Hand-over note after the visit to a small robot-kit maker that sells through hobby and school-supply dealers.

They want a palm-sized four-wheel camera car. The owner drives it from a phone over WiFi and watches the picture it sends. They plan on 3,000 kits a year.

What they need:
- **Size and mass:** at most 125 mm long, 110 mm wide, 65 mm high and 200 g ready to run.
- **Driving:** 0.5 m/s on a hard floor. It must turn right round between boxes 180 mm apart, and pass over a 10 mm high object lying between its wheels. Dry rooms, hard floors and short carpet.
- **Running time:** 0.7 h on a charge. Allow 4 W on average for driving and picture together.
- **View:** straight ahead, lens at least 45 mm over the floor.
- **Rough handling:** a hand leaning on the middle (100 N), a wheel driven into a wall (30 N), and landing upside down (15 N on the highest part).
- **Camera module:** their software runs on the ESP32-CAM, so that is fixed. Its board is 40 × 27 mm, with two rows of eight 0.64 mm pins at 2.54 mm pitch, rows 22.86 mm apart. It takes 5 V at 0.31 A. Its camera, an 8 mm square block, hangs loose on a short ribbon and needs a mount. Owners pull the module out by hand to program it.
- **Charging:** from any USB-C supply at 5 V, and only while the battery is between 0 and 45 °C.
- **Service:** owners change wheels by hand, and the battery with a small screwdriver. Dealers do other repairs and can solder.
- **Later additions:** owners like to add sensors, including one that counts wheel turns. The kit needn't contain them, but must leave a way.
- **Cost:** 30 US dollars a kit for parts, labour and a share of the tooling. They said this twice.

# The design

**What the car has to push, and survive**

I plan on 160 g, so each wheel carries 0.16 × 9.81 / 4 = 0.39 N. With a grip of 0.9 and a 44 mm tyre, a wheel slips at 0.39 × 0.9 × 22 mm = 0.008 N m. No wheel can use more than that on the floor. The handling loads are far larger: 100 N on the camera sockets, 2 mm ahead of the middle, puts about 27 N on each front wheel, nearly seventy times the normal load. The drive is sized by the floor, the structure by hands and walls.

**Turning in 180 mm**

A steered front axle is the first idea. With a 66 mm wheelbase and 30° of lock, the rear axle's middle runs on a radius of 66 / tan 30° = 114 mm, so the circle is over 228 mm before I add the car's width. That fails. I fix all four wheels and drive the two sides at different speeds. The tyres must then scrub sideways, which is easier if the car is short and wide: with a 66 mm wheelbase and a 77.5 mm track, a spin takes at most 66 / 77.5 = 0.85 of the available grip, or 0.007 N m a wheel.

One motor a side with a belt would have the torque, but adds belts, pulleys and two more bearing sets. Four equal gearmotors let one motor, one clamp and one wheel serve every corner, and the cost aim favours that. I take the N20 type at 50:1: 0.053 N m stalled and 420 rpm at 6 V. One lithium cell leaves about 3.55 V after the driver, so it stalls at 0.053 × 3.55 / 6 = 0.031 N m, four times what slips a tyre. Running free it draws little and sees nearly the full 3.7 V, so it turns at 420 × 3.7 / 6 = 259 rpm, or 0.6 m/s. A 100:1 box would halve that and miss the speed.

**The board is the chassis**

The car needs a circuit board for the drivers, charger, switch and camera sockets. A moulded tub to carry it would be another mould and another assembly step, so the cost aim decides: the board carries everything. It is 1.6 mm FR4, 49 mm wide and 92.5 mm long over its corner ears. Under the leaning hand it bends between the axles. Where the socket and header holes leave about 46 mm of width, the stress is 53 N × 31 mm / (46 × 1.6² / 6) = 84 MPa. Even tripled at a hole's edge, that is under the 345 MPa or so that FR4 bears. It sags about 2 mm; a 1.0 mm board would sag four times as much.

The motors could lie above or below it. Above, the board's underside would be 15.4 mm over the floor, and a battery tray 14.1 mm deep would nearly drag. Below, with the 10 mm motor flat against it, the underside is at 27 mm and the tray clears the floor by 12.9 mm.

**Where the energy goes**

0.7 h at 4 W is 2.8 Wh. Three AA rechargeables would add about 65 g and break the mass limit. A 3.7 V, 800 mAh pouch cell holds 2.96 Wh in 32 × 25 × 10 mm and weighs 16 g. It can't go under the camera board: that gap is 11 mm, and the radio module takes 3.1 of it. So it hangs between the axles in a moulded ABS tray on two screws. A foam pad holds it down and gives as it swells, and a 0.5 mm polycarbonate sheet keeps the sockets' solder tails off it. Nothing is stuck to the cell, so the owner can change it.

The cell feeds the motor drivers through a fuse and the slide switch, and a boost converter makes 5 V for the camera. Four stalled motors and the camera take about 2.3 A, inside the 2.6 A fuse and 3 A switch. The charger reads the cell's thermistor to keep to 0 to 45 °C. Charger, drivers, converter and fuse are only listed so far; they aren't in the model yet.

**Holding a motor with two screws**

A bracket on the gearbox's front plate would use up shaft, and the shaft is only 9.3 mm long. Instead an ABS saddle clamps each can from below, with two M2 screws from above into nuts pressed in its ears. A hard clamp would be loose or crushed depending on tolerances, so a urethane foam pad presses the motor to the board with an estimated 13 N. Cradles 0.05 mm from the can take overloads. With 27 N at a wheel, the motor levers on its gearbox's rear plate, just inside the board's edge, and puts up to 38 N on the inner cradle, or some 50 N in each screw. Tightened to 0.05 N m, a screw holds about 125 N at first; how much of that the ABS ears keep over the years is to be tested.

The gearbox stands out past the board into the hollow of the wheel, so the wheel sits close to its bearing. A 30 N blow acts 5.4 mm out from where the shaft's flat begins. Even counted as a 2.5 mm round, the steel sees 105 MPa. The shaft's 1 mm tail inside the gearbox is far worse off: about 30 N acts on it 2.5 mm from the gear, or 30 × 2.5 / (π × 1³ / 32) = 760 MPa. Only hardened steel bears that, and the gearmotor's shaft is listed just as steel. So a hardened one must be ordered, and the bought gearmotor has to be tested.

The gears are open and would pick up fluff on short carpet. So an ABS sleeve with 0.8 mm walls goes over each gearbox, from its front plate to 0.1 mm short of the saddle. Four small ribs grip the gearbox's plates, and the sleeve stays over 0.2 mm clear of the teeth.

**Wheels that come off by hand**

Each wheel is an ABS hub with a rubber tyre stretched over it. The hub's D-bore is 0.1 mm clear of the shaft, and two small ribs push the shaft onto its flat; a slit lets the boss spring. Twelve teeth on the inner rim give an added sensor something to count. At 12,000 saddles and as many hubs and sleeves a year, moulding is the cheap way, and I give their main walls draft for it. The tyre is compression-moulded with wavy lugs for carpet.

**Camera on top**

The module plugs into two socket strips, which puts its top face 41 mm over the floor. An ABS holder is taped to the lid of the card slot and carries the camera upright, lens at 51.9 mm. The holder stands 1.2 mm higher than the camera, so it touches first when the car lands level on its back.

A flat hand meets the holder first too. If its two fins only swept back from the front wall, 100 N at their tips would load that wall with about 80 MPa, too much for ABS. So the fins run down to the foot as full side walls. Together with the front wall they make a section of 61 mm² and 990 mm⁴, with its rear edge 9.1 mm behind its centre. That edge sees 100 / 61 + 100 × 9.1² / 990 = 10 MPa.

**Wiring and building**

The front motors reach the board by short bare wires; the rear ones have insulated leads that pass round the switch and USB pins. The cell's three leads leave by a notch in the tray and end in a plug. The order is: board with its connectors, four saddles each already holding nuts, pad, motor and sleeve, motor leads soldered, camera module, wheels, then cell pad, sheet and loaded tray. The tray's screw heads lie outside the camera board, so the cell comes out with the camera in place.

**Check**

- Size: met, 110 × 95.5 × 57 mm within 125 × 110 × 65.
- Mass: about 160 g by estimate; to be weighed.
- Speed: 0.6 m/s free at 3.7 V by calculation, but only about 0.5 near the end of a charge; to be tested. Below 0.5 it needs a 30:1 gearbox.
- Turning: met for room, as the corners sweep less than 146 of the 180 mm; grip on carpet is to be tested.
- 10 mm object: met, 12.9 mm under the tray.
- Running time: 2.96 / 4 = 0.74 h, with little in hand as the cell ages: 6 % less capacity misses the 0.7 h. To be tested, and a larger cell and tray worked out.
- View: met, straight ahead, with the lens at 51.9 mm for the 45 asked.
- Leaning hand: the board holds by calculation. Its strain is about 0.4 %, which can crack ceramic capacitors, so those between the axles must lie across the car; they and the gearmotors' shaft tails are to be tested. The camera holder, which a flat hand meets first, also holds by calculation, with 10 MPa; the card slot beneath is to be tested under the same load.
- Wall: the shaft holds at its flat; its 1 mm tail, which must be hardened, and the saddle's 1 mm side walls are to be tested.
- Upside down: the holder bears it by calculation, 1.5 MPa with the 15 N at its fin tips. If the car comes to rest on its front tyres, the lens touches before the holder, so the camera is to be tested; if it fails, the holder's cheeks must reach further forward.
- Camera module: met for fit, with two rows of eight sockets at 2.54 mm, 22.86 mm apart; the pull by hand is to be tested.
- Charging: the charger and thermistor are to keep to the temperature limits; to be tested on several USB-C supplies. Many of these give nothing without a 5.1 kΩ resistor from each CC pin to ground, which must be added to the circuit. At 0.25 A it takes over three hours.
- Service: met for the cell; the wheels' pull-off force is to be tested. A motor needs a soldering iron.
- Additions: a side header carrying 5 V, four spare holes and the hub teeth leave a way; reading a wheel sensor through the camera module is to be tested, once a pin is assigned to it. The sensor's bracket is left to the owner.
- Cost: not costed. The board as chassis, the four equal corners and the moulded parts serve it, but parts, labour and tooling must be priced against the 30 dollars before any mould is ordered.

Some weak spots stay open. Above each gearbox a 0.6 mm slot stays open between the board's edge and the sleeve, so the gears are to be tested for fluff on short carpet, and the sleeves for staying on. If fluff gets in, the slot must be closed. There is no brake beyond shorting the motors. Reversing all four at full speed could draw 4 × 0.9 = 3.6 A, above the cell's 3 A protection. So the kit maker's drive software must short the motors until they stop before it reverses them, which the maker has yet to be asked for; from rest the motors and the camera take no more than the 2.3 A of a stall.

design.py (build123d, millimetres) builds the pieces and their assembly, and ends with product, the parts list, where each made piece names the folder of its shop programs. Its other words: bodies: what moves as one, the first standing still; joins: how the copies of a body hold; joints: a tree, each at 0 in the pose drawn; stops: copies that meet at the end of a range; couples: gears, screws, belts and cables; rolls: how it runs on the floor; cables: drawn only; order: each copy with the way it comes from, and how far; show: about six seconds of the product at work; along: threaded on before the wire is fixed; yearly: how many are made in a year; spec: the ratings, loads, sizes and flows of such a product; drives: what moves each axis; unit: two parts of one bought reducer or screw. Part 1 of 2:

FILE: design.py
"""Palm-sized four-wheel-drive WiFi camera car. It heads toward -y; +x is its left side."""
import math

from build123d import *


# Running gear
WHEELBASE, TRACK = 66, 77.5
MOTOR_FACE = 32.5  # from the car's middle to each gearbox's front plate
CORNERS = {"front left": (1, -1), "front right": (-1, -1), "rear left": (1, 1), "rear right": (-1, 1)}
HUB_TURN = {"front left": -7, "front right": 0, "rear left": 103, "rear right": 0}
TYRE_TURN = {"front left": 16, "front right": 14, "rear left": 13, "rear right": 6}

# Tyre
TYRE_D, TYRE_W, TYRE_BORE = 44, 18, 30
CROWN_DROP, FLOOR_DROP, SHOULDER_R = 1.6, 1.2, 1.5
GROOVES, GROOVE_W, GROOVE_DEEP, GROOVE_WAVE = 20, 2.7, 1.6, 1.5
TREAD_RIB_W, TREAD_RIB_SUNK = 1.2, 0.3
SEAT_D, SEAT_W, SEAT_MOUTH = 35.8, 8, 10  # channel that wraps the hub's cleats

# Hub; z = 0 is the tyre's middle
HUB_D, HUB_WALL, HUB_FACE, HUB_BACK = 29.8, 2.6, 5, -4
DISH_D, DISH_DEEP, WEB_T = 25, 0.6, 2
BOSS_D, BOSS_TOP = 7.4, 5.5
SLIT_W, SLIT_REACH = 0.7, 7.3
TEETH, TOOTH_W, TOOTH_L = 12, 4, 4.3
RING_D, RING_T, CLEAT_W = 36.4, 1.8, 2  # the tyre is stretched over ring and cleats
BORE_PLAY, LEAD_IN = 0.1, 0.3  # the round of the bore is clear of the shaft, so that a hand pulls the wheel off
BORE_RIBS = (30, 150)  # two ribs push the shaft onto its flat
CRUSH, CRUSH_RIB = 0.2, 0.25  # sharp ribs grip shafts, cans, gearboxes and nuts, tight by twice the moulding tolerance
DRAFT = 1

# N20 gearmotor; z = 0 is the front plate's face, the shaft points to +z
MOTOR_W, MOTOR_H, GEARBOX_L, CAN_L = 12, 10, 9, 15
PLATE_T, MID_PLATE = 0.7, -5.2
PILLARS, PILLAR_D = [(3.8, 3), (-3.8, -3)], 2
SHAFT_D, SHAFT_FLAT, SHAFT_L, SHAFT_STEP = 3, 2.5, 9.3, 0.9
BOSS_END = MOTOR_FACE + SHAFT_STEP - TRACK / 2  # the hub stops on the step where the flat ends, clear of the bush
BUSH_D, BUSH_H, FACE_HOLES = 3.9, 0.6, 9
CAP_T, CAP_BOSS_D, TAG_SPAN, TAG_L = 1.2, 5, 7, 1.5
CAN_WALL, MAGNET_BORE, ROTOR_D, SPINDLE_D, PIN_D, RUN = 0.5, 8.2, 7.8, 1, 0.7, 0.06
MODULE, STAGES, PIN_ANGLE = 0.15, [(15, 32), (14, 33), (13, 35), (10, 38)], -38  # pinion and wheel teeth, 51.45 : 1
MOTOR_END = -GEARBOX_L - CAN_L
GEAR_PINS = [tuple(Vector(MODULE * sum(STAGES[k]) / 2, 0).rotate(Axis.Z, PIN_ANGLE + 90 * k))[:2] for k in (0, 2)]
# Each spindle ahead of the output: its place, and its turns for one turn of the wheel
SPINDLES = {name: (at, math.prod(-wheel / pinion for pinion, wheel in STAGES[k:]))
            for k, (name, at) in enumerate([("rotor", (0, 0)), ("first gear", GEAR_PINS[0]), ("second gear", (0, 0)), ("third gear", GEAR_PINS[1])])}

# Saddle; its origin lies on its top face, between its screws
SCREW_X, SCREW_SPAN, SCREW_HOLE = 20.5, 18.5, 2.2
SADDLE_IN, SADDLE_L, SADDLE_W, SADDLE_H, SADDLE_DRAFT = 13, 12, 14.4, 11.9, 0.5
EAR_R, EAR_T, BED_R = 4, 3, 0.5
MOTOR_PLAY, LIP = 0.1, 0.55  # the lips and the outer cradle catch the gearbox's rear plate
CRADLE_L, CRADLE_H, CRADLE_PLAY = 2, 2.6, 0.05  # two cradles follow the can and take what overloads a wheel
BED_W, BED_DEEP = MOTOR_W + 0.15, MOTOR_H + CRADLE_PLAY
PLATE_X = MOTOR_FACE - GEARBOX_L - SCREW_X
CRADLES = (SADDLE_IN - SCREW_X + CRADLE_L / 2, PLATE_X - MOTOR_PLAY - CRADLE_L / 2)
MOTOR_PAD, MOTOR_PAD_ROOM = (6, 6, 1.5), 0.95  # firm microcellular urethane between the cradles presses the motor to the board with 13 N
MOTOR_PAD_X = sum(CRADLES) / 2
SCREW_D, SCREW_L, HEAD_D, HEAD_H = 2, 5, 3.5, 1.3
NUT_AF, NUT_H, NUT_PLAY = 4, 1.6, 0.05  # ISO 4032 M2

# Gearbox sleeve, in the gearmotor's coordinates; it keeps fluff out of the gears
SLEEVE_WALL, SLEEVE_PLAY, SLEEVE_GAP = 0.8, 0.3, 0.1  # the play keeps it clear of the teeth, the gap clear of the saddle
SLEEVE_L = MOTOR_FACE - SADDLE_IN - SADDLE_L - SLEEVE_GAP
SLEEVE_RIB_X = 3  # the upper and lower ribs lie beside the gears

# Chassis board
BOARD_W, BOARD_FRONT, BOARD_REAR, BOARD_T, NOTCH_R = 49, -41.5, 40.5, 1.6, 0.7
SPARE_HOLES, SPARE_D = [(x, y) for x in (-4.3, 11.7) for y in (-19.5, 19.5)], 2.5
PLAIN_HOLES, PLAIN_D = [(-21.5, -16), (-10, -16)], 1.5  # not plated
LEAD_HOLES = {"front left": [(6.5, -29.3), (6.5, -37.3)], "front right": [(-6.5, -37.3), (-6.5, -29.3)],
              "rear left": [(7.5, 25.8), (7.5, 29.5)], "rear right": [(-2.5, 29.5), (-2.5, 25.8)]}  # the motor's plus, then its minus
LEAD_HOLE_D = 0.9

# Headers and sockets: square pins on the 2.54 grid
PITCH, POST, POST_HOLE, BAR, TAIL = 2.54, 0.64, 1, 2.5, 3
GRIP = 0.04  # how tightly a post, plug or insert sits in its housing
SOCKET_H, SOCKET_WAYS, SOCKET_ROWS, SOCKET_Y, POST_OUT = 8.5, 8, 22.86, -2, 6  # rows as on the ESP32-CAM
SOCKET_SCORE = 0.2  # the grooves between a strip's ways
HEADER_AT, HEADER_WAYS, HEADER_OUT = (22.5, -0.5), 7, 5.5

# Slide switch, SS-12D10 pattern
SWITCH_AT, SWITCH_L, SWITCH_W, SWITCH_H, SWITCH_SHEET = (-7.5, 34), 12.8, 6.8, 7, 0.4
SWITCH_PITCH, SWITCH_BASE = 4.7, 3
SWITCH_SLOT = (1.6, 1)  # narrow, so that the solder stays clear of the motor's cap
LEVER, LEVER_H, LEVER_R, THROW = 3.8, 4.6, 1.4, 2.2

# USB Type-C receptacle, power only; its mouth is the standard's 8.34 x 2.56
USB_W, USB_H, USB_L, USB_SHEET = 8.94, 3.16, 6.8, 0.3
USB_AT = (3, BOARD_REAR - USB_L / 2)
USB_LEGS, USB_SLOT = [(x, y) for x in (-4.32, 4.32) for y in (-3, 0.8)], (1.2, 0.6)
USB_TAILS = (-2.75, -1.52, -0.5, 0.5, 1.52, 2.75)

# Cell and its JST XH plug, under the board; the cell is short enough to leave room for nuts under the spare holes
CELL_L, CELL_W, CELL_T, CELL_BOARD = 32, 25, 10, 4
JST_AT, JST_WAYS, JST_PITCH, JST_HOLE = (-19.5, -13), 3, 2.5, 1  # plus, minus, thermistor
JST_W, JST_H, JST_BACK, JST_FLOOR, JST_MOUTH, JST_WALL, PLUG_OUT = 9.9, 6.1, -2.3, 3.4, 9.2, 0.8, 2
LEAD_D, LEAD_X = 1.4, -8.5  # 24 AWG, and where the leads leave the cell, one above the other
CELL_PAD, HOLDER_PAD, CAMERA_PAD = (18, 26, 3), (13, 13, 0.5), (7.5, 7.5, 0.5)  # double-sided foam tape
PAD_R, PAD_SQUEEZE = 1, 0.15  # the holder's drafted foot beds into its pad

# Cell tray; its origin lies on the board's underside, in the car's middle
TRAY_WALL, TRAY_FLOOR, TRAY_R, TRAY_EDGE_R, TRAY_DRAFT = 1.2, 1.4, 1.8, 1.6, 0.5
TRAY_W, TRAY_L = CELL_W + 0.6 + 2 * TRAY_WALL, CELL_L + 0.4 + 2 * TRAY_WALL  # at the rim
TRAY_SCREWS, TRAY_NOTCH = [(side * 17.5, -side * 12) for side in (1, -1)], 2
CELL_SHIELD = (CELL_W, CELL_L - 0.2, 0.5)  # a hard sheet between the cell and the sockets' tails
CELL_PAD_ROOM = 2.2  # the pad holds the cell down in the tray, and gives as it swells
TRAY_DEEP = CELL_PAD_ROOM + CELL_SHIELD[2] + CELL_T

# ESP32-CAM; its origin lies on its top face, over the car's middle
CAM_W, CAM_L, CAM_T, CAM_FRONT, CAM_R = 27, 40, 1.4, -29.7, 2
RADIO = (18, 25.5, 0.8)
SLOT, SLOT_Y = (14.8, 14.5, 1.5), 2.2
FPC_W, FPC_FRONT, FPC_L, FPC_H, FPC_WAYS, FPC_PITCH = 16.4, -16.7, 6, 2, 24, 0.5
LATCH_W, LATCH_L = 14.4, 3.2
FPC_SLIT, FPC_WINDOW = (0.2, 0.8, 0.3), (0.9, 0.8, 0.7)
FLASH_AT, FLASH = (10.7, -18.5), 3

# Camera holder; its origin lies under its foot, at the front
HOLDER_Y, HOLDER_H, HOLDER_DRAFT = -6.2, 14.2, 0.6
FOOT_W, FOOT_L, FOOT_T = 17, 15.5, 2
HEAD_W, CHEEK_T, WALL_T, ROOT_R, EDGE_R = 11.4, 1.5, 2.8, 1.2, 0.4
CHEEK_OUT, CHEEK_FROM, CHEEK_TO = 2.9, 4.2, 13.9
FIN_L, FIN_TIP_R = 13.7, 1.1
SKIRT, SKIRT_PLAY = 0.8, 0.1  # the foot is hollowed underneath to fit over the card slot's front and sides
LEDGE_L, LEDGE_T = 1.6, 0.9  # the camera stands on a ledge at each side of its ribbon

# OV2640 camera; its origin is the middle of its back
LENS_H = 9  # over the holder's underside
BLOCK, BLOCK_L, BARREL_D, BARREL_L, LENS_D, LENS_L, PUPIL_D = 8, 2.2, 7.8, 2.2, 7, 1.9, 2.4
NECK_D, NECK_L = 6.2, 0.6
RIBBON_W, RIBBON_T, RIBBON_END_W, RIBBON_Z, RIBBON_IN = 6, 0.2, 12.5, 1, 2.5

# Heights over the floor
AXLE_Z = TYRE_D / 2
BOARD_Z = AXLE_Z + MOTOR_H / 2
DECK_Z = BOARD_Z + BOARD_T
CELL_Z = BOARD_Z - TRAY_DEEP + CELL_T / 2
SHIELD_Z = CELL_Z + CELL_T / 2
CAM_Z = DECK_Z + SOCKET_H + BAR + CAM_T
HOLDER_Z = CAM_Z + SLOT[2] + HOLDER_PAD[2] - PAD_SQUEEZE
LENS_Z = HOLDER_Z + LENS_H
CAMERA_Y = HOLDER_Y - CAMERA_PAD[2]
RIBBON_Y = CAMERA_Y - 0.6  # where the ribbon leaves the camera
RIBBON_BEND = RIBBON_Y - FPC_FRONT - FPC_L - 0.4

SCREWS = [(side * SCREW_X, (end * WHEELBASE + way * SCREW_SPAN) / 2) for side, end in CORNERS.values() for way in (-1, 1)]
JST_PINS = [(JST_AT[0] + k * JST_PITCH, JST_AT[1]) for k in (-1, 0, 1)]
SOCKETS = [(side * SOCKET_ROWS / 2, SOCKET_Y) for side in (-1, 1)]
UP, DOWN = (Align.CENTER, Align.CENTER, Align.MIN), (Align.CENTER, Align.CENTER, Align.MAX)


def row(ways, pitch=PITCH, at=(0, 0)):
    """The places of a row of pins along y."""
    return [(at[0], at[1] + (k - (ways - 1) / 2) * pitch) for k in range(ways)]


def shaft_section(less=0.0):
    """The N20 output shaft: 3 mm, 2.5 over the flat, which faces -y."""
    with BuildSketch() as section:
        Circle((SHAFT_D - less) / 2)
        with Locations((0, SHAFT_D / 2 - SHAFT_FLAT + less / 2)):
            Rectangle(SHAFT_D, SHAFT_D, align=(Align.CENTER, Align.MAX), mode=Mode.SUBTRACT)
    return section.sketch


# ---------------------------------------------------------------- made pieces

def make_chassis_board():
    with BuildPart() as board:
        with BuildSketch() as outline:
            with Locations((0, BOARD_FRONT)):
                Rectangle(BOARD_W, BOARD_REAR - BOARD_FRONT, align=(Align.CENTER, Align.MIN))
            with GridLocations(2 * SCREW_X, 0, 2, 1):
                SlotCenterToCenter(WHEELBASE + SCREW_SPAN, 2 * EAR_R, rotation=90)  # an ear at each corner
            fillet(outline.vertices().filter_by(lambda v: abs(v.X) < SCREW_X and v.Y in (BOARD_FRONT, BOARD_REAR)), NOTCH_R)
        extrude(amount=BOARD_T)
        with BuildSketch():
            for places, d in [
                (SCREWS + TRAY_SCREWS, SCREW_HOLE), (SPARE_HOLES, SPARE_D), (PLAIN_HOLES, PLAIN_D),
                (sum(LEAD_HOLES.values(), []), LEAD_HOLE_D),
                ([at for socket in SOCKETS for at in row(SOCKET_WAYS, at=socket)] + row(HEADER_WAYS, at=HEADER_AT), POST_HOLE),
                (JST_PINS, JST_HOLE),
            ]:
                with Locations(*places):
                    Circle(d / 2)
            with Locations(USB_AT), Locations(*USB_LEGS):
                SlotOverall(*USB_SLOT, rotation=90)
            with Locations(*row(3, SWITCH_PITCH, SWITCH_AT)):
                SlotOverall(*SWITCH_SLOT, rotation=90)
        extrude(amount=BOARD_T, mode=Mode.SUBTRACT)
    return board.part


def tyre_section(radius, drop):
    """A section across the tyre, from its bore to a crown of that radius, which drops toward the side walls."""
    half, bore = TYRE_W / 2, TYRE_BORE / 2
    with BuildSketch() as section:
        with BuildLine():
            ThreePointArc((radius - drop, -half), (radius, 0), (radius - drop, half))
            Polyline((radius - drop, half), (bore, half), (bore, -half), (radius - drop, -half))
        make_face()
    return section.sketch


def make_tyre():
    crown, floor, half = TYRE_D / 2, TYRE_D / 2 - GROOVE_DEEP, TYRE_W / 2
    wave = [(GROOVE_WAVE * math.sin(math.pi * k / 4), (half + 0.5) * k / 4) for k in range(-4, 5)]
    with BuildPart() as groove:
        with BuildSketch(Plane.YZ.offset(SEAT_D / 2)):
            with BuildLine():
                near = Spline(*[(y - GROOVE_W / 2, z) for y, z in wave])
                far = Spline(*[(y + GROOVE_W / 2, z) for y, z in wave])
                Line(near @ 0, far @ 0)
                Line(near @ 1, far @ 1)
            make_face()
        extrude(amount=crown - SEAT_D / 2 + 1)
    with BuildPart() as tyre:
        with BuildSketch(Plane.XZ) as tread:
            add(tyre_section(crown, CROWN_DROP))
            fillet(tread.vertices().group_by(Axis.X)[-1], SHOULDER_R)
        revolve(axis=Axis.Z)
        with PolarLocations(0, GROOVES):
            add(groove.part, mode=Mode.SUBTRACT)  # leaves the wavy lugs
        with BuildSketch(Plane.XZ):  # the carcass, and the rib that ties the lugs together
            add(tyre_section(floor, FLOOR_DROP))
            with Locations((crown - TREAD_RIB_SUNK, 0)):
                Rectangle(GROOVE_DEEP, TREAD_RIB_W, align=(Align.MAX, Align.CENTER))
        revolve(axis=Axis.Z)
        with BuildSketch(Plane.XZ):
            Polygon((TYRE_BORE / 2, -SEAT_MOUTH / 2), (SEAT_D / 2, -SEAT_W / 2), (SEAT_D / 2, SEAT_W / 2), (TYRE_BORE / 2, SEAT_MOUTH / 2), align=None)
        revolve(axis=Axis.Z, mode=Mode.SUBTRACT)
    return tyre.part


def make_hub():
    lean = math.tan(math.radians(DRAFT))
    outer, inner, boss = HUB_D / 2, HUB_D / 2 - HUB_WALL, BOSS_D / 2
    dish = HUB_FACE - DISH_DEEP
    web = dish - WEB_T
    with BuildPart() as hub:
        with BuildSketch(Plane.XZ) as section:
            Polygon((0, BOSS_END), (boss - lean * (web - BOSS_END), BOSS_END), (boss, web),
                    (inner - lean * (web - HUB_BACK), web), (inner, HUB_BACK), (outer + lean * HUB_BACK, HUB_BACK),
                    (outer, -RING_T / 2), (RING_D / 2 - 0.2, -RING_T / 2), (RING_D / 2, 0), (RING_D / 2 - 0.2, RING_T / 2), (outer, RING_T / 2),
                    (outer - lean * HUB_FACE, HUB_FACE), (DISH_D / 2, HUB_FACE), (DISH_D / 2 - DISH_DEEP, dish),
                    (boss, dish), (boss - 0.1, BOSS_TOP), (0, BOSS_TOP), align=None)
            fillet(section.vertices().filter_by(lambda v: abs(v.Y - web) < 0.01), 0.8)
            fillet(section.vertices().filter_by(lambda v: v.Y > dish + 0.1 and v.X > 1), 0.5)
        revolve(axis=Axis.Z)
        with BuildSketch(Plane.XY.offset(HUB_BACK)):  # the ring of teeth on the inner rim
            with PolarLocations(inner + HUB_WALL / 2 - 0.08, TEETH):
                RectangleRounded(HUB_WALL - 0.35, TOOTH_W, 0.4)
        extrude(amount=-TOOTH_L, taper=2 * DRAFT)
        with BuildSketch():  # cleats that carry the tyre
            with PolarLocations(RING_D / 2 - 0.3, TEETH):
                Rectangle(RING_D / 2 - outer + 0.2, CLEAT_W, align=(Align.MAX, Align.CENTER))
        extrude(amount=SEAT_W / 2, both=True, taper=DRAFT)
        with BuildSketch(Plane.XY.offset(BOSS_END)):  # D bore for the N20 shaft, slit so that it springs
            Circle((SHAFT_D + BORE_PLAY) / 2)
            with Locations((0, SHAFT_D / 2 - SHAFT_FLAT)):
                Rectangle(SHAFT_D, SHAFT_D, align=(Align.CENTER, Align.MAX), mode=Mode.SUBTRACT)
            SlotCenterPoint((0, SLIT_REACH / 2), (0, SLIT_REACH - SLIT_W / 2), SLIT_W)
            with Locations(*[Rot(Z=angle) for angle in BORE_RIBS]), Locations(((SHAFT_D - CRUSH) / 2 + CRUSH_RIB, 0)):
                RegularPolygon(CRUSH_RIB, 4, mode=Mode.SUBTRACT)  # crush ribs
        extrude(amount=BOSS_TOP - BOSS_END, mode=Mode.SUBTRACT)
        extrude(Plane.XY.offset(BOSS_END) * shaft_section(-2 * LEAD_IN), amount=LEAD_IN + CRUSH, taper=45, mode=Mode.SUBTRACT)
    return hub.part


def nut_pocket():
    """Cut from under an ear whose top is z = 0: the screw's hole, and a hexagon with three ribs that hold the nut."""
    with BuildPart() as pocket:
        with BuildSketch(Plane.XY.offset(-EAR_T)):
            RegularPolygon((NUT_AF + NUT_PLAY) / 2, 6, major_radius=False)
            with PolarLocations((NUT_AF - CRUSH) / 2 + CRUSH_RIB, 3, 90):
                RegularPolygon(CRUSH_RIB, 4, mode=Mode.SUBTRACT)
        extrude(amount=NUT_H)
        with BuildSketch(Plane.XY.offset(-EAR_T)):
            RegularPolygon((NUT_AF + NUT_PLAY) / 2 + LEAD_IN, 6, major_radius=False)
        extrude(amount=LEAD_IN + CRUSH, taper=45)
        Cylinder(SCREW_HOLE / 2, EAR_T, align=DOWN)
    return pocket.part


def saddle_channel():
    """The motor's bed. The gearbox's rear plate drops in between two lips and the outer cradle."""
    wide, lip, far = BED_W / 2, PLATE_X + PLATE_T + MOTOR_PLAY, 2 * SADDLE_L
    with BuildPart() as channel:
        with BuildSketch(Plane.XY.offset(-BED_DEEP)):
            with Locations((lip, 0)):
                Rectangle(far, 2 * wide, align=(Align.MAX, Align.CENTER))
                Rectangle(far, 2 * (wide - LIP), align=(Align.MIN, Align.CENTER))
        extrude(amount=BED_DEEP, taper=-SADDLE_DRAFT)
        fillet(channel.edges().filter_by(Axis.X).group_by(Axis.Z)[0], BED_R)
        with BuildSketch(*[Plane.YZ.offset(x) for x in CRADLES]):
            with Locations((0, -BED_DEEP)):
                Rectangle(SADDLE_W, CRADLE_H, align=(Align.CENTER, Align.MIN))
            with Locations((0, -MOTOR_H / 2)):
                Circle(MOTOR_W / 2 + CRADLE_PLAY, mode=Mode.SUBTRACT)
        extrude(amount=CRADLE_L / 2, both=True, mode=Mode.SUBTRACT)
        with BuildSketch(Plane.XY.offset(-BED_DEEP)):  # crush ribs hold the can straight, and in the saddle until that is screwed on
            with Locations(*[(x, 0) for x in CRADLES]), GridLocations(0, MOTOR_W - CRUSH + 4 * CRUSH_RIB, 1, 2):
                RegularPolygon(2 * CRUSH_RIB, 4)
        extrude(amount=BED_DEEP - EAR_T, mode=Mode.SUBTRACT)
        with BuildSketch(Plane.XY.offset(-BED_DEEP)):  # the pad's pocket
            with Locations((MOTOR_PAD_X, 0)):
                RectangleRounded(MOTOR_PAD[0] + 0.2, MOTOR_PAD[1] + 0.2, PAD_R)
        extrude(amount=CRADLE_PLAY - MOTOR_PAD_ROOM, taper=DRAFT)
    return channel.part


def make_saddle():
    with BuildPart() as saddle:
        with BuildSketch():
            SlotCenterToCenter(SCREW_SPAN, 2 * EAR_R, rotation=90)
        extrude(amount=-EAR_T, taper=DRAFT)
        with PolarLocations(0, 2), Locations((0, SCREW_SPAN / 2)):
            add(nut_pocket(), mode=Mode.SUBTRACT)
        with BuildSketch():
            with Locations((SADDLE_IN - SCREW_X, 0)):
                Rectangle(SADDLE_L, SADDLE_W, align=(Align.MIN, Align.CENTER))
        extrude(amount=-SADDLE_H, taper=SADDLE_DRAFT)
        add(saddle_channel(), mode=Mode.SUBTRACT)
    return saddle.part


def make_gearbox_sleeve():
    """Slid over the gearbox from outside; it is widest at its inner end, which goes on first."""
    with BuildPart() as sleeve:
        for more, mode in ((SLEEVE_PLAY + SLEEVE_WALL, Mode.ADD), (SLEEVE_PLAY, Mode.SUBTRACT)):
            with BuildSketch(Plane.XY.offset(-SLEEVE_L)):
                RectangleRounded(MOTOR_W + 2 * more, MOTOR_H + 2 * more, 0.5 + more)
            extrude(amount=SLEEVE_L, taper=SADDLE_DRAFT, mode=mode)
        rib = 2 * CRUSH_RIB - CRUSH / 2
        with BuildSketch():  # crush ribs grip the gearbox's plates
            with PolarLocations(0, 2), Locations((MOTOR_W / 2 + rib, 0), (SLEEVE_RIB_X, MOTOR_H / 2 + rib)):
                RegularPolygon(2 * CRUSH_RIB, 4)
        extrude(amount=-SLEEVE_L, taper=SADDLE_DRAFT)
    return sleeve.part


def tray_room():
    """The cell's room, and the notch in the rear wall that its leads are laid into."""
    with BuildPart() as room:
        with BuildSketch():
            RectangleRounded(TRAY_W - 2 * TRAY_WALL, TRAY_L - 2 * TRAY_WALL, TRAY_R - TRAY_WALL)
        extrude(amount=-TRAY_DEEP, taper=TRAY_DRAFT)
        fillet(room.edges().group_by(Axis.Z)[0], TRAY_EDGE_R - TRAY_WALL)
        with BuildSketch():
            RectangleRounded(TRAY_W - 2 * (TRAY_WALL - LEAD_IN), TRAY_L - 2 * (TRAY_WALL - LEAD_IN), TRAY_R - TRAY_WALL + LEAD_IN)
        extrude(amount=-2 * LEAD_IN, taper=45)
        with BuildSketch():
            with Locations((LEAD_X, TRAY_L / 2)):
                Rectangle(TRAY_NOTCH, 4 * TRAY_WALL)
        extrude(amount=CELL_Z - BOARD_Z - LEAD_D / 2 - 0.2, taper=DRAFT)
    return room.part


def make_cell_tray():
    with BuildPart() as tray:
        with BuildSketch():
            for x, y in TRAY_SCREWS:
                with Locations((x, y)):
                    SlotCenterPoint((-x / 4, 0), (0, 0), 2 * EAR_R)
        extrude(amount=-EAR_T, taper=DRAFT)
        with Locations(*TRAY_SCREWS):
            add(nut_pocket(), mode=Mode.SUBTRACT)
        with BuildSketch():
            RectangleRounded(TRAY_W, TRAY_L, TRAY_R)
        extrude(amount=-TRAY_DEEP - TRAY_FLOOR, taper=TRAY_DRAFT)
        fillet(tray.edges().group_by(Axis.Z)[0], TRAY_EDGE_R)  # rides over what the wheels straddle
        add(tray_room(), mode=Mode.SUBTRACT)
    return tray.part


def slot_recess():
    """The hollow under the holder's foot, open at the rear, where the card goes in."""
    with BuildPart() as recess:
        with BuildSketch(Plane.XZ.offset(HOLDER_Y - SLOT_Y + SLOT[1] / 2)):
            Rectangle(SLOT[0] + 2 * SKIRT_PLAY, 2 * SKIRT, align=(Align.CENTER, Align.MAX))
        extrude(amount=-FOOT_L, taper=-HOLDER_DRAFT)
    return recess.part


def make_camera_holder():
    """Drawn from its mould along y, so all its faces lean away from the wall's front."""
    lean = math.tan(math.radians(HOLDER_DRAFT))
    outer, inner = HEAD_W / 2, HEAD_W / 2 - CHEEK_T
    with BuildSketch() as plan:  # the head from above: a wall between two cheeks
        Polygon((0, 0), (inner, 0), (inner + lean * FIN_L, -FIN_L), (outer - lean * FIN_L, -FIN_L), (outer, 0),
                (outer - lean * FOOT_L, FOOT_L), (inner + lean * FOOT_L, FOOT_L), (inner, WALL_T), (0, WALL_T), align=None)
        fillet(plan.vertices().filter_by(lambda v: v.X > 0 and abs(v.Y - WALL_T) < 0.01), ROOT_R)  # the fin's root
        mirror(about=Plane.YZ)
    with BuildPart() as cheeks:  # round, beside the camera
        with BuildSketch(Plane.YZ):
            with BuildLine():
                ThreePointArc((0, CHEEK_FROM), (-CHEEK_OUT, (CHEEK_FROM + CHEEK_TO) / 2), (0, CHEEK_TO))
                Line((0, CHEEK_TO), (0, CHEEK_FROM))
            make_face()
        extrude(amount=HEAD_W, both=True)
        extrude(plan.sketch, amount=2 * HOLDER_H, dir=(0, 0, 1), mode=Mode.INTERSECT)
        fillet(cheeks.edges().filter_by(lambda e: abs(e.center().X) > outer - 0.2 and e.center().Y < -0.1), EDGE_R)
    with BuildPart() as holder:
        with BuildSketch(Plane.YZ):  # the wall, and the fins behind it, which run down to the foot as full side walls
            with BuildLine():
                top = PolarLine((0, HOLDER_H), FIN_L - FIN_TIP_R, -HOLDER_DRAFT)
                tip = JernArc(top @ 1, top % 1, FIN_TIP_R, HOLDER_DRAFT - 90)
                Polyline(tip @ 1, ((tip @ 1).X, FOOT_T / 2), (0, FOOT_T / 2), (0, HOLDER_H))
            make_face()
        extrude(amount=HEAD_W, both=True)
        extrude(plan.sketch, amount=2 * HOLDER_H, dir=(0, 0, 1), mode=Mode.INTERSECT)
        fillet(holder.edges().filter_by(lambda e: abs(e.center().X) > outer - 0.2 and e.center().Y > 0.1 and e.center().Z > FOOT_T), EDGE_R)
        with BuildSketch(Plane.XZ):
            with Locations((0, -SKIRT)):
                RectangleRounded(FOOT_W, FOOT_T + SKIRT, EDGE_R, align=(Align.CENTER, Align.MIN))
        extrude(amount=FOOT_L, dir=(0, 1, 0), taper=HOLDER_DRAFT)
        with BuildSketch(Plane.XZ):  # sloped roots along both sides of each fin
            with Locations((0, FOOT_T / 2)), GridLocations(HEAD_W - CHEEK_T, 0, 2, 1):
                Trapezoid(CHEEK_T + ROOT_R + FOOT_T, FOOT_T, 45, align=(Align.CENTER, Align.MIN))
        extrude(amount=FIN_TIP_R - FIN_L, taper=HOLDER_DRAFT)
        add(slot_recess(), mode=Mode.SUBTRACT)
        add(cheeks.part)
        with BuildSketch(Plane.XZ):  # the ledges
            with Locations((0, LENS_H - BLOCK / 2)), GridLocations((RIBBON_W + HEAD_W) / 2, 0, 2, 1):
                Rectangle((HEAD_W - RIBBON_W) / 2 - 2 * EDGE_R, LEDGE_T, align=(Align.CENTER, Align.MAX))
        extrude(amount=LEDGE_L, taper=HOLDER_DRAFT)
    return holder.part


def pad(width, length, thick):
    with BuildPart() as tape:
        with BuildSketch():
            RectangleRounded(width, length, PAD_R)
        extrude(amount=thick)
    return tape.part


def make_cell_pad():
    return pad(*CELL_PAD)


def make_cell_shield():
    return pad(*CELL_SHIELD)


def make_motor_pad():
    return pad(*MOTOR_PAD)


def make_holder_pad():
    return pad(*HOLDER_PAD)


def make_camera_pad():
    return pad(*CAMERA_PAD)


# ---------------------------------------------------------------- bought: gearmotor

def gear(teeth, toward, gap=False):
    """A spur gear with a tooth, or a gap, at the angle toward."""
    pitch, points = MODULE * teeth / 2, []  # the flanks are straight
    for k in range(teeth):
        for out, across in ((-1.25, -0.8), (1, -0.25), (1, 0.25), (-1.25, 0.8)):
            points.append(Vector(pitch + out * MODULE, across * MODULE).rotate(Axis.Z, toward + (k + gap / 2) * 360 / teeth))
    with BuildSketch() as outline:
        Polygon(*points, align=None)
    return outline.sketch


def can_section(less=0.0):
    with BuildSketch() as section:
        Circle(MOTOR_W / 2 - less)
        Rectangle(MOTOR_W, MOTOR_H - 2 * less, mode=Mode.INTERSECT)
    return section.sketch


def make_gearbox_frame():
    with BuildPart() as frame:
        with BuildSketch(*[Plane.XY.offset(z) for z in (0, MID_PLATE, PLATE_T - GEARBOX_L)]):
            RectangleRounded(MOTOR_W, MOTOR_H, 0.5)
        extrude(amount=-PLATE_T)
        Cylinder(BUSH_D / 2, BUSH_H, align=UP)
        with Locations(*PILLARS):
            Cylinder(PILLAR_D / 2, GEARBOX_L, align=DOWN)
        Cylinder((SHAFT_D + RUN) / 2, 2 * PLATE_T, mode=Mode.SUBTRACT)  # the output shaft's plain bearing
        Cylinder((SPINDLE_D + RUN) / 2, GEARBOX_L, align=DOWN, mode=Mode.SUBTRACT)
        with GridLocations(FACE_HOLES, 0, 2, 1):
            Hole(0.8, PLATE_T)  # M1.6, unused
        with Locations((0, 0, PLATE_T - GEARBOX_L), (*GEAR_PINS[0], MID_PLATE)):
            Cylinder(1.4, PLATE_T, align=DOWN, mode=Mode.SUBTRACT)  # the first two pinions pass here
        for at, length in zip(GEAR_PINS, (GEARBOX_L, PLATE_T - MID_PLATE)):
            with Locations(at):
                Cylinder(PIN_D / 2, length, align=DOWN)
    return frame.part


def make_motor_can():
    with BuildPart() as can:
        extrude(Plane.XY.offset(-GEARBOX_L) * can_section(), amount=CAP_T - CAN_L)
        extrude(Plane.XY.offset(-GEARBOX_L - 1) * can_section(CAN_WALL), amount=-CAN_L, mode=Mode.SUBTRACT)
        with Locations((0, 0, -GEARBOX_L)):
            Hole((SPINDLE_D + RUN) / 2, 1)  # sintered bush
        with BuildSketch(Plane.YZ.offset(-MOTOR_W / 2)):  # each round side is lanced twice, and the tongue between is crimped onto the cap
            with Locations((0, MOTOR_END + CAP_T)), GridLocations(2.4, 0, 2, 1):
                Rectangle(0.5, 1.6, align=(Align.CENTER, Align.MIN))
        extrude(amount=MOTOR_W, mode=Mode.SUBTRACT)
    return can.part


def make_motor_magnets():
    with BuildPart() as magnets:
        with BuildSketch(Plane.XY.offset(-GEARBOX_L - 2)):
            add(can_section(CAN_WALL))
            Circle(MAGNET_BORE / 2, mode=Mode.SUBTRACT)
            Rectangle(4, MOTOR_H, mode=Mode.SUBTRACT)
        extrude(amount=-8.5)
    return magnets.part


def make_motor_cap():
    with BuildPart() as cap:
        extrude(Plane.XY.offset(MOTOR_END) * can_section(), amount=CAP_T)
        with Locations((0, 0, MOTOR_END)):
            Cylinder(CAP_BOSS_D / 2, 1, align=DOWN)
            Cylinder((SPINDLE_D + RUN) / 2, 2 * CAP_T, mode=Mode.SUBTRACT)
            with GridLocations(MOTOR_W, 0, 2, 1):
                Box(1.6, 2, 0.5, align=UP, mode=Mode.SUBTRACT)  # where the can is crimped over
        add(make_motor_brushes(), mode=Mode.SUBTRACT)
    return cap.part


def make_motor_brushes():
    """Two solder tags, each with a leaf that lies on the commutator."""
    with BuildPart() as brushes:
        with Locations((0, 0, MOTOR_END - TAG_L)), PolarLocations(TAG_SPAN / 2, 2):
            Box(0.3, 1.5, TAG_L + CAP_T + 1.3, align=UP)
            with Locations((0, 0, TAG_L + CAP_T + 0.3)):
                Box(TAG_SPAN / 2 - 1.03, 0.2, 1, align=(Align.MAX, Align.CENTER, Align.MIN))
    return brushes.part


def make_motor_rotor():
    with BuildPart() as rotor:
        with Locations((0, 0, MOTOR_END - 0.8)):
            Cylinder(SPINDLE_D / 2, CAN_L + 2, align=UP)
        with BuildSketch(Plane.XY.offset(-GEARBOX_L - 3)):  # three-slot armature
            Circle(ROTOR_D / 2)
            with PolarLocations(ROTOR_D / 2, 3):
                Rectangle(2, 0.9, mode=Mode.SUBTRACT)
        extrude(amount=-6.5)
        with Locations((0, 0, -GEARBOX_L - 1.6)):
            Cylinder(ROTOR_D / 2 - 1.1, 9.3, align=DOWN)  # windings
            Cylinder(1, CAN_L - CAP_T - 1.7, align=DOWN)  # commutator
        extrude(Plane.XY.offset(-8.2) * gear(STAGES[0][0], PIN_ANGLE), amount=1)
    return rotor.part


def cluster(stage, levels, bore):
    """A stage's wheel with the next stage's pinion on it; levels: the wheel's two faces and the pinion's end."""
    with BuildPart() as gears:
        extrude(Plane.XY.offset(levels[0]) * gear(STAGES[stage][1], PIN_ANGLE + (0 if stage else 180), gap=True), amount=levels[1] - levels[0])
        extrude(Plane.XY.offset(levels[1]) * gear(STAGES[stage + 1][0], PIN_ANGLE + (0 if stage == 2 else 180)), amount=levels[2] - levels[1])
        Cylinder((bore + RUN) / 2, GEARBOX_L, align=DOWN, mode=Mode.SUBTRACT)
    return gears.part


def make_first_gear():
    return cluster(0, (-8.2, -7.4, -4.3), PIN_D)


def make_second_gear():
    return cluster(1, (-5.1, -4.4, -2.8), SPINDLE_D)


def make_third_gear():
    return cluster(2, (-3.9, -3.1, -0.8), PIN_D)


def make_output_shaft():
    with BuildPart() as shaft:
        extrude(Plane.XY.offset(-2.7) * gear(STAGES[3][1], PIN_ANGLE + 180, gap=True), amount=1.9)
        Cylinder(SHAFT_D / 2, 2 * SHAFT_STEP)
        extrude(shaft_section(), amount=SHAFT_L)
        chamfer(shaft.faces().sort_by(Axis.Z)[-1].edges(), 0.2)
        Cylinder(SPINDLE_D / 2, PLATE_T - MID_PLATE, align=DOWN)  # its tail carries the second gear and runs in the middle plate
    return shaft.part


# ---------------------------------------------------------------- bought: fasteners, connectors, switch, cell

def make_screw():
    with BuildPart() as screw:
        Cylinder(HEAD_D / 2, HEAD_H, align=UP)
        fillet(screw.edges().sort_by(Axis.Z)[-1], 0.8)
        with BuildSketch(Plane.XY.offset(HEAD_H)):  # cross recess
            Rectangle(2.1, 0.5)
            Rectangle(0.5, 2.1)
        extrude(amount=-0.9, mode=Mode.SUBTRACT)
        Cylinder(SCREW_D / 2, SCREW_L, align=DOWN)
        chamfer(screw.edges().sort_by(Axis.Z)[0], 0.25)
    return screw.part


def make_nut():
    with BuildPart() as nut:
        with BuildSketch():
            RegularPolygon(NUT_AF / 2, 6, major_radius=False)
            Circle(SCREW_D / 2, mode=Mode.SUBTRACT)
        extrude(amount=NUT_H)
    return nut.part


def make_socket_strip():
    with BuildPart() as strip:
        with BuildSketch():
            Rectangle(BAR, SOCKET_WAYS * PITCH)
            with GridLocations(BAR, PITCH, 2, SOCKET_WAYS - 1):
                RegularPolygon(SOCKET_SCORE, 4, mode=Mode.SUBTRACT)
        extrude(amount=SOCKET_H)
        with BuildSketch(Plane.XY.offset(SOCKET_H)):
            with Locations(*row(SOCKET_WAYS)):
                Rectangle(POST - GRIP, POST - GRIP)  # the springs grip the post on its flats
        extrude(amount=-POST_OUT - 0.5, mode=Mode.SUBTRACT)
        with BuildSketch(Plane.XY.offset(SOCKET_H)):
            with Locations(*row(SOCKET_WAYS)):
                Rectangle(POST + 0.8, POST + 0.8)
        extrude(amount=-0.5, taper=45, mode=Mode.SUBTRACT)
        add(make_socket_tails(), mode=Mode.SUBTRACT)
    return strip.part


def make_socket_tails():
    with BuildPart() as tails:
        with Locations(*row(SOCKET_WAYS)):
            Box(0.4, POST, TAIL, align=DOWN)
            Box(0.4, POST, SOCKET_H - POST_OUT - 0.5, align=UP)  # the root of the spring, barbed into the strip
    return tails.part


def pin_bar(ways):
    with BuildPart() as bar:
        with BuildSketch():
            Rectangle(BAR, ways * PITCH)
            with GridLocations(BAR, PITCH, 2, ways + 1):
                RegularPolygon(0.4, 4, mode=Mode.SUBTRACT)  # where the strip snaps
            with Locations(*row(ways)):
                Rectangle(POST - GRIP, POST - GRIP, mode=Mode.SUBTRACT)
        extrude(amount=BAR)
    return bar.part


def make_header_bar():
    return pin_bar(HEADER_WAYS)


def make_header_pins():
    with BuildPart() as pins:
        with Locations((0, 0, -TAIL)), Locations(*row(HEADER_WAYS)):
            Box(POST, POST, TAIL + BAR + HEADER_OUT, align=UP)
    return pins.part


def make_switch_base():
    with BuildPart() as base:
        Box(SWITCH_W - 2 * SWITCH_SHEET, SWITCH_L, SWITCH_BASE, align=UP)
        with Locations((0, 0, SWITCH_BASE)), GridLocations(0, SWITCH_L - 1, 1, 2):
            Box(SWITCH_W - 2 * SWITCH_SHEET, 1, SWITCH_H - SWITCH_BASE - SWITCH_SHEET, align=UP)  # end walls
    return base.part


def make_switch_frame():
    with BuildPart() as frame:
        Box(SWITCH_W, SWITCH_L, SWITCH_H, align=UP)
        fillet(frame.edges().filter_by(Axis.Y).group_by(Axis.Z)[-1], 0.7)
        Box(SWITCH_W - 2 * SWITCH_SHEET, SWITCH_L, SWITCH_H - SWITCH_SHEET, align=UP, mode=Mode.SUBTRACT)
        Box(SWITCH_W, SWITCH_L - 5, SWITCH_BASE - 0.8, align=UP, mode=Mode.SUBTRACT)  # between the four claws
        with Locations((0, 0, SWITCH_BASE)), GridLocations(0, SWITCH_L / 2, 1, 2):
            Box(SWITCH_W, 1.6, 1, align=UP, mode=Mode.SUBTRACT)  # lanced, to stop the base
        Box(LEVER + 0.2, LEVER + THROW, SWITCH_H, align=UP, mode=Mode.SUBTRACT)  # the lever's slot
    return frame.part


def make_switch_pins():
    with BuildPart() as pins:
        with Locations(*row(3, SWITCH_PITCH)):
            Box(0.6, 1.2, TAIL, align=DOWN)
    return pins.part


def make_switch_lever():
    with BuildPart() as lever:
        with Locations((0, 0, SWITCH_BASE)):
            Box(LEVER, LEVER, SWITCH_H + LEVER_H - SWITCH_BASE, align=UP)
            fillet(lever.edges().filter_by(Axis.X).group_by(Axis.Z)[-1], LEVER_R)
            Box(SWITCH_W - 2 * SWITCH_SHEET - 0.2, LEVER + 2 * THROW, SWITCH_H - SWITCH_BASE - SWITCH_SHEET - 0.1, align=UP)  # contact carrier
    return lever.part


def make_usb_shell():
    with BuildPart() as shell:
        with BuildSketch(Plane.XZ):
            with Locations((0, USB_H / 2)):
                RectangleRounded(USB_W, USB_H, 1.3)
                RectangleRounded(USB_W - 2 * USB_SHEET, USB_H - 2 * USB_SHEET, 1, mode=Mode.SUBTRACT)
        extrude(amount=USB_L / 2, both=True)
        with Locations((0, 0, -1)), Locations(*USB_LEGS):
            Box(USB_SHEET, 0.8, 1 + USB_H / 2, align=UP)
        with Locations((0, 1 - USB_L / 2, USB_H)), GridLocations(4, 0, 2, 1):
            Box(1.2, 0.8, 0.3, mode=Mode.SUBTRACT)  # staked onto the insert
    return shell.part


def make_usb_insert():
    with BuildPart() as insert:
        with BuildSketch(Plane.XZ.offset(USB_L / 2)):
            with Locations((0, USB_H / 2)):
                RectangleRounded(USB_W - 2 * USB_SHEET + GRIP, USB_H - 2 * USB_SHEET + GRIP, 1)
        extrude(amount=-1.2)
        with Locations((0, -0.6, USB_H / 2)):
            Box(6.7, USB_L - 2.2, 0.7)  # tongue
    return insert.part


def make_usb_tails():
    """The six contacts come down the insert's back onto their pads."""
    with BuildPart() as tails:
        with Locations(*[(x, -USB_L / 2) for x in USB_TAILS]):
            Box(0.4, 0.9, 0.15, align=(Align.CENTER, Align.MAX, Align.MIN))
            Box(0.4, 0.15, 1.2, align=(Align.CENTER, Align.MAX, Align.MIN))
    return tails.part


def make_cell_socket():  # JST XH, side entry
    with BuildPart() as socket:
        with Locations((0, JST_BACK)):
            Box(JST_W, JST_MOUTH - JST_BACK, JST_H, align=(Align.CENTER, Align.MIN, Align.MAX))
            Box(JST_W - 2.4, 4.5, JST_H, align=(Align.CENTER, Align.MIN, Align.MAX), mode=Mode.SUBTRACT)  # between its two feet
        with Locations((0, JST_FLOOR, -JST_WALL)):
            Box(JST_W - 2 * JST_WALL, JST_MOUTH, JST_H - 2 * JST_WALL, align=(Align.CENTER, Align.MIN, Align.MAX), mode=Mode.SUBTRACT)
        with Locations((0, JST_MOUTH, -JST_H)):
            Box(1.6, 7, 2 * JST_WALL, mode=Mode.SUBTRACT)  # keyway
        with Locations((0, 0, -JST_H / 2)), GridLocations(JST_PITCH, 0, JST_WAYS, 1):  # the bent posts
            Box(POST, POST, JST_H / 2 + TAIL, align=UP)
            Box(POST, JST_FLOOR, POST, align=(Align.CENTER, Align.MIN, Align.MIN))
    return socket.part


def make_cell_plug():
    with BuildPart() as plug:
        with Locations((0, JST_FLOOR, -JST_WALL)):
            Box(JST_W - 2 * JST_WALL + GRIP, JST_MOUTH - JST_FLOOR + PLUG_OUT, JST_H - 2 * JST_WALL, align=(Align.CENTER, Align.MIN, Align.MAX))
        with Locations((0, JST_MOUTH + PLUG_OUT, -JST_WALL)):
            Box(JST_W, 0.8, JST_H - JST_WALL, align=(Align.CENTER, Align.MAX, Align.MAX))  # grip
        with Locations((0, JST_MOUTH, -JST_H)):
            Box(1.4, 3, JST_WALL, align=UP)  # key
    return plug.part


def make_cell():
    with BuildPart() as cell:
        with Locations((0, -CELL_BOARD / 2)):
            Box(CELL_W, CELL_L - CELL_BOARD, CELL_T)
        fillet(cell.edges().filter_by(Axis.Y), 2.4)
        chamfer(cell.faces().sort_by(Axis.Y)[0].edges(), 0.4)
    return cell.part


def make_cell_protection():
    with BuildPart() as taped:
        with Locations((0, (CELL_L - CELL_BOARD) / 2)):
            Box(CELL_W - 2, CELL_BOARD, CELL_T - 1.6)
        fillet(taped.edges().filter_by(Axis.X), 0.8)
    return taped.part


# ---------------------------------------------------------------- bought: camera board and camera

def make_camera_board():
    with BuildPart() as board:
        with BuildSketch():
            with Locations((0, CAM_FRONT + CAM_L / 2)):
                RectangleRounded(CAM_W, CAM_L, CAM_R)
            with Locations(*SOCKETS), Locations(*row(SOCKET_WAYS)):
                Circle(POST_HOLE / 2, mode=Mode.SUBTRACT)
        extrude(amount=-CAM_T)
        with Locations((0, CAM_FRONT, -CAM_T)):
            Box(*RADIO, align=(Align.CENTER, Align.MIN, Align.MAX))  # the radio module's own board, antenna foremost
    return board.part


def make_radio_shield():
    with BuildPart() as shield:
        with Locations((0, CAM_FRONT + RADIO[1] - 0.8, -CAM_T - RADIO[2])):
            Box(RADIO[0] - 2, 17.5, 2.3, align=(Align.CENTER, Align.MAX, Align.MAX))
        fillet(shield.edges().group_by(Axis.Z)[0], 0.3)
    return shield.part


def make_camera_pin_bar():
    return pin_bar(SOCKET_WAYS)


def make_camera_pins():
    with BuildPart() as pins:
        with Locations(*row(SOCKET_WAYS)):
            Cone(0.95, 0.45, 0.9, align=UP)  # solder
            with Locations((0, 0, 1.4)):
                Box(POST, POST, 1.4 + CAM_T + BAR + POST_OUT, align=DOWN)
    return pins.part


def make_card_slot():
    with BuildPart() as slot:
        with Locations((0, SLOT_Y)):
            Box(*SLOT, align=UP)
            with GridLocations(SLOT[0] + 1, SLOT[1] - 5, 2, 2):
                Box(1, 1.8, 0.3, align=UP)  # solder tabs
        with Locations((0, SLOT_Y + 1, 0.3)):
            Box(11.2, SLOT[1], 0.9, align=UP, mode=Mode.SUBTRACT)  # takes an 11 mm microSD card
        with Locations((0, SLOT_Y - SLOT[1] / 2 - 0.4)), GridLocations(1.1, 0, 9, 1):
            Box(0.5, 0.8, 0.2, align=UP)
    return slot.part


def make_ribbon_connector():
    with BuildPart() as housing:
        with Locations((0, FPC_FRONT)):
            Box(FPC_W, FPC_L, FPC_H, align=(Align.CENTER, Align.MIN, Align.MIN))
        with Locations((0, FPC_FRONT + FPC_L, RIBBON_Z - RIBBON_T / 2)):
            Box(LATCH_W, LATCH_L, FPC_H, align=(Align.CENTER, Align.MAX, Align.MIN), mode=Mode.SUBTRACT)
        with Locations((0, FPC_FRONT)):
            Box(FPC_WAYS * FPC_PITCH + 0.6, 1, FPC_H - 0.6, align=UP, mode=Mode.SUBTRACT)  # over the contacts' tails
        with Locations((0, FPC_FRONT, FPC_H)), GridLocations(FPC_PITCH, 0, FPC_WAYS, 1):
            Box(*FPC_SLIT, align=(Align.CENTER, Align.MIN, Align.MAX), mode=Mode.SUBTRACT)  # the comb that the contacts are pushed into
        with Locations((0, FPC_FRONT, FPC_H / 2)), GridLocations(LATCH_W, 0, 2, 1):
            Box(*FPC_WINDOW, align=(Align.CENTER, Align.MIN, Align.CENTER), mode=Mode.SUBTRACT)  # for the two solder clips
        add(make_ribbon_contacts(), mode=Mode.SUBTRACT)
    return housing.part


def make_ribbon_contacts():
    """Each has a tail on the board, and a tip that the latch presses the ribbon onto."""
    with BuildPart() as contacts:
        with Locations((0, FPC_FRONT - 1.7)), GridLocations(FPC_PITCH, 0, FPC_WAYS, 1):
            Box(0.25, FPC_L + 1, 0.5, align=(Align.CENTER, Align.MIN, Align.MIN))
            with Locations((0, FPC_L)):
                Box(0.25, 1, RIBBON_Z - RIBBON_T / 2 + GRIP, align=(Align.CENTER, Align.MIN, Align.MIN))
    return contacts.part


def make_ribbon_latch():
    with BuildPart() as latch:
        with Locations((0, FPC_FRONT + FPC_L - LATCH_L, RIBBON_Z + RIBBON_T / 2)):
            Box(LATCH_W, LATCH_L + 0.3, FPC_H - RIBBON_Z - RIBBON_T / 2, align=(Align.CENTER, Align.MIN, Align.MIN))
        chamfer(latch.edges().filter_by(Axis.X).group_by(Axis.Y)[-1].sort_by(Axis.Z)[-1], 0.3)
    return latch.part


def make_camera_board_passives():
    """The rows of chip resistors and capacitors."""
    with BuildPart() as parts:
        for at, count in (((-2.7, -20.5), 5), ((2.6, -20.5), 1), ((7.3, -8), 3), ((-7.3, -8), 3), ((-10.2, -19.3), 2)):
            with Locations(at), GridLocations(1.3, 0, count, 1):
                Box(0.8, 1.6, 0.6, align=UP)
        with Locations((10.7, -14.5), (-10.7, -14.5)):
            Box(1.6, 0.8, 0.6, align=UP)
    return parts.part


def make_camera_board_chips():
    with BuildPart() as chips:
        with Locations((-10.2, -16.7)):
            Box(2.9, 1.4, 1, align=UP)  # the camera's regulator
        for at, size in (((-5, 0), (5, 4, 1.5)), ((4.5, 0.5), (6.5, 3.5, 1.6)), ((-5.5, 7), (4, 3, 2)), ((4, 7), (3.5, 2.8, 1.9))):
            with Locations((*at, -CAM_T)):
                Box(*size, align=DOWN)  # memory, 3.3 V regulator, reset button and tantalum capacitor
    return chips.part


def make_flash_led():
    with BuildPart() as led:
        Box(FLASH, FLASH, 0.7, align=UP)
        with Locations((0, 0, 0.7)):
            Hole(FLASH / 2 - 0.3, 0.1)
    return led.part


def make_camera():
    """It looks along +z."""
    front = BLOCK_L + BARREL_L + LENS_L
    with BuildPart() as camera:
        Box(BLOCK, BLOCK, BLOCK_L, align=UP)
        Cylinder(BARREL_D / 2, BLOCK_L + BARREL_L, align=UP)
        chamfer(camera.edges().sort_by(Axis.Z)[-1], 0.3)
        Cylinder(NECK_D / 2, front, align=UP)
        with Locations((0, 0, front)):
            Cylinder(LENS_D / 2, LENS_L - NECK_L, align=DOWN)
            with PolarLocations(LENS_D / 2, 6):
                Cylinder(0.5, 0.7, align=DOWN, mode=Mode.SUBTRACT)  # notches for the focusing key
            CounterSinkHole(PUPIL_D / 2, PUPIL_D / 2 + 0.6, 1.2, 130)
    return camera.part


def make_lens():
    with BuildPart() as lens:
        with Locations((0, 0, BLOCK_L + BARREL_L + LENS_L - 1.2)):
            Cylinder(PUPIL_D / 2, 0.9, align=UP)
        fillet(lens.edges().sort_by(Axis.Z)[-1], 0.5)
    return lens.part

def make_ribbon():
    """From under the camera down into the connector, in the camera board's coordinates."""
    top = LENS_Z - CAM_Z - BLOCK / 2
    with BuildPart() as ribbon:
        with BuildSketch(Plane.YZ):
            with Locations((RIBBON_Y - RIBBON_BEND, RIBBON_Z + RIBBON_BEND)):
                Circle(RIBBON_BEND + RIBBON_T / 2)
                Circle(RIBBON_BEND - RIBBON_T / 2, mode=Mode.SUBTRACT)
                Rectangle(2 * RIBBON_BEND, 2 * RIBBON_BEND, align=(Align.MIN, Align.MAX), mode=Mode.INTERSECT)
            with Locations((RIBBON_Y, top)):
                Rectangle(RIBBON_T, top - RIBBON_Z - RIBBON_BEND, align=(Align.CENTER, Align.MAX))
        extrude(amount=RIBBON_W / 2, both=True)
        with Locations((0, RIBBON_Y - RIBBON_BEND, RIBBON_Z)):
            Box(RIBBON_END_W, RIBBON_IN + 0.4, RIBBON_T, align=(Align.CENTER, Align.MAX, Align.CENTER))  # 24 contacts at 0.5 pitch
    return ribbon.part


# ---------------------------------------------------------------- places

def axle(corner, out, turn=0.0, at=(0, 0)):
    """A place on that corner's axle, so far out from the car's middle, with z pointing outward."""
    side, end = CORNERS[corner]
    return Plane((side * out, end * WHEELBASE / 2, AXLE_Z), x_dir=(0, side, 0), z_dir=(side, 0, 0)).location * Location((*at, 0), (0, 0, turn))


def seat(corner):
    """That corner's saddle, with x pointing outward."""
    side, end = CORNERS[corner]
    return Location((side * SCREW_X, end * WHEELBASE / 2, BOARD_Z), (0, 0, 90 - 90 * side))


def spindle(corner, name):
    at, ratio = SPINDLES[name]
    return axle(corner, MOTOR_FACE, HUB_TURN[corner] * ratio, at)


if __name__ == "__main__":
    frame, can, magnets, cap, brushes = make_gearbox_frame(), make_motor_can(), make_motor_magnets(), make_motor_cap(), make_motor_brushes()
    rotor, first, second, third, shaft = make_motor_rotor(), make_first_gear(), make_second_gear(), make_third_gear(), make_output_shaft()
    saddle, screw, nut, hub, tyre = make_saddle(), make_screw(), make_nut(), make_hub(), make_tyre()
    motor_pad, sleeve = make_motor_pad(), make_gearbox_sleeve()
    strip, tails, bar, pins = make_socket_strip(), make_socket_tails(), make_camera_pin_bar(), make_camera_pins()
    on_camera_board, forward = Location((0, 0, CAM_Z)), (90, 0, 0)
    assembly = Compound(children=[
        Location((0, 0, BOARD_Z)) * make_chassis_board(),  # Chassis board-1
        *[axle(c, MOTOR_FACE) * frame for c in CORNERS],  # Gearbox frame
        *[axle(c, MOTOR_FACE) * can for c in CORNERS],  # Motor can
        *[axle(c, MOTOR_FACE) * magnets for c in CORNERS],  # Motor magnets
        *[axle(c, MOTOR_FACE) * cap for c in CORNERS],  # Motor cap
        *[axle(c, MOTOR_FACE) * brushes for c in CORNERS],  # Motor brushes
        *[spindle(c, "rotor") * rotor for c in CORNERS],  # Motor rotor
        *[spindle(c, "first gear") * first for c in CORNERS],  # First gear
        *[spindle(c, "second gear") * second for c in CORNERS],  # Second gear
        *[spindle(c, "third gear") * third for c in CORNERS],  # Third gear
        *[axle(c, MOTOR_FACE, HUB_TURN[c]) * shaft for c in CORNERS],  # Output shaft
        *[seat(c) * saddle for c in CORNERS],  # Saddle
        *[axle(c, MOTOR_FACE) * sleeve for c in CORNERS],  # Gearbox sleeve
        *[seat(c) * Location((MOTOR_PAD_X, 0, -MOTOR_H - MOTOR_PAD_ROOM)) * motor_pad for c in CORNERS],  # Motor pad
        *[Location((*at, DECK_Z)) * screw for at in SCREWS + TRAY_SCREWS],  # Screw
        *[Location((*at, BOARD_Z - EAR_T)) * nut for at in SCREWS + TRAY_SCREWS],  # Nut
        *[axle(c, TRACK / 2, HUB_TURN[c]) * hub for c in CORNERS],  # Hub
        *[axle(c, TRACK / 2, TYRE_TURN[c]) * tyre for c in CORNERS],  # Tyre
        *[Location((*at, DECK_Z)) * strip for at in SOCKETS],  # Socket strip
        *[Location((*at, DECK_Z)) * tails for at in SOCKETS],  # Socket tails
        Location((*HEADER_AT, DECK_Z)) * make_header_bar(),  # Header bar-1
        Location((*HEADER_AT, DECK_Z)) * make_header_pins(),  # Header pins-1
        Location((*SWITCH_AT, DECK_Z)) * make_switch_base(),  # Switch base-1
        Location((*SWITCH_AT, DECK_Z)) * make_switch_frame(),  # Switch frame-1
        Location((*SWITCH_AT, DECK_Z)) * make_switch_pins(),  # Switch pins-1
        Location((SWITCH_AT[0], SWITCH_AT[1] - THROW / 2, DECK_Z)) * make_switch_lever(),  # Switch lever-1
        Location((*USB_AT, DECK_Z)) * make_usb_shell(),  # USB shell-1
        Location((*USB_AT, DECK_Z)) * make_usb_insert(),  # USB insert-1
        Location((*USB_AT, DECK_Z)) * make_usb_tails(),  # USB tails-1
        Location((*JST_AT, BOARD_Z)) * make_cell_socket(),  # Cell socket-1
        Location((*JST_AT, BOARD_Z)) * make_cell_plug(),  # Cell plug-1
        Location((0, 0, BOARD_Z)) * make_cell_tray(),  # Cell tray-1
        Location((0, -CELL_BOARD / 2, BOARD_Z - CELL_PAD_ROOM)) * make_cell_pad(),  # Cell pad-1
        Location((0, 0, SHIELD_Z)) * make_cell_shield(),  # Cell shield-1
        Location((0, 0, CELL_Z)) * make_cell(),  # Cell-1
        Location((0, 0, CELL_Z)) * make_cell_protection(),  # Cell protection-1
        on_camera_board * make_camera_board(),  # Camera board-1
        on_camera_board * make_radio_shield(),  # Radio shield-1
        *[Location((*at, DECK_Z + SOCKET_H)) * bar for at in SOCKETS],  # Camera pin bar
        *[Location((*at, CAM_Z)) * pins for at in SOCKETS],  # Camera pins
        on_camera_board * make_card_slot(),  # Card slot-1
        on_camera_board * make_ribbon_connector(),  # Ribbon connector-1
        on_camera_board * make_ribbon_contacts(),  # Ribbon contacts-1
        on_camera_board * make_ribbon_latch(),  # Ribbon latch-1
        on_camera_board * make_camera_board_passives(),  # Camera board passives-1
        on_camera_board * make_camera_board_chips(),  # Camera board chips-1
        Location((*FLASH_AT, CAM_Z)) * make_flash_led(),  # Flash LED-1
        Location((0, SLOT_Y, CAM_Z + SLOT[2])) * make_holder_pad(),  # Holder pad-1
        Location((0, HOLDER_Y, HOLDER_Z)) * make_camera_holder(),  # Camera holder-1
        Location((0, HOLDER_Y, LENS_Z), forward) * make_camera_pad(),  # Camera pad-1
        Location((0, CAMERA_Y, LENS_Z), forward) * make_camera(),  # Camera-1
        Location((0, CAMERA_Y, LENS_Z), forward) * make_lens(),  # Lens-1
        on_camera_board * make_ribbon(),  # Ribbon-1
    ])


# ---------------------------------------------------------------- product

def unit(name, parts):
    """The parts of one bought unit: name: (material, finish, grams)."""
    return {part: {"bought": name, "material": material, "finish": finish, "grams": grams} for part, (material, finish, grams) in parts.items()}


def first_copies(parts):
    return [f"{part}-1" for part in parts]


def lead(d, finish, *points):
    """A wire on the chassis through points, each with the way that it runs there."""
    return {"d": d, "finish": finish, "through": [["chassis", list(at), list(way)] for at, way in points]}
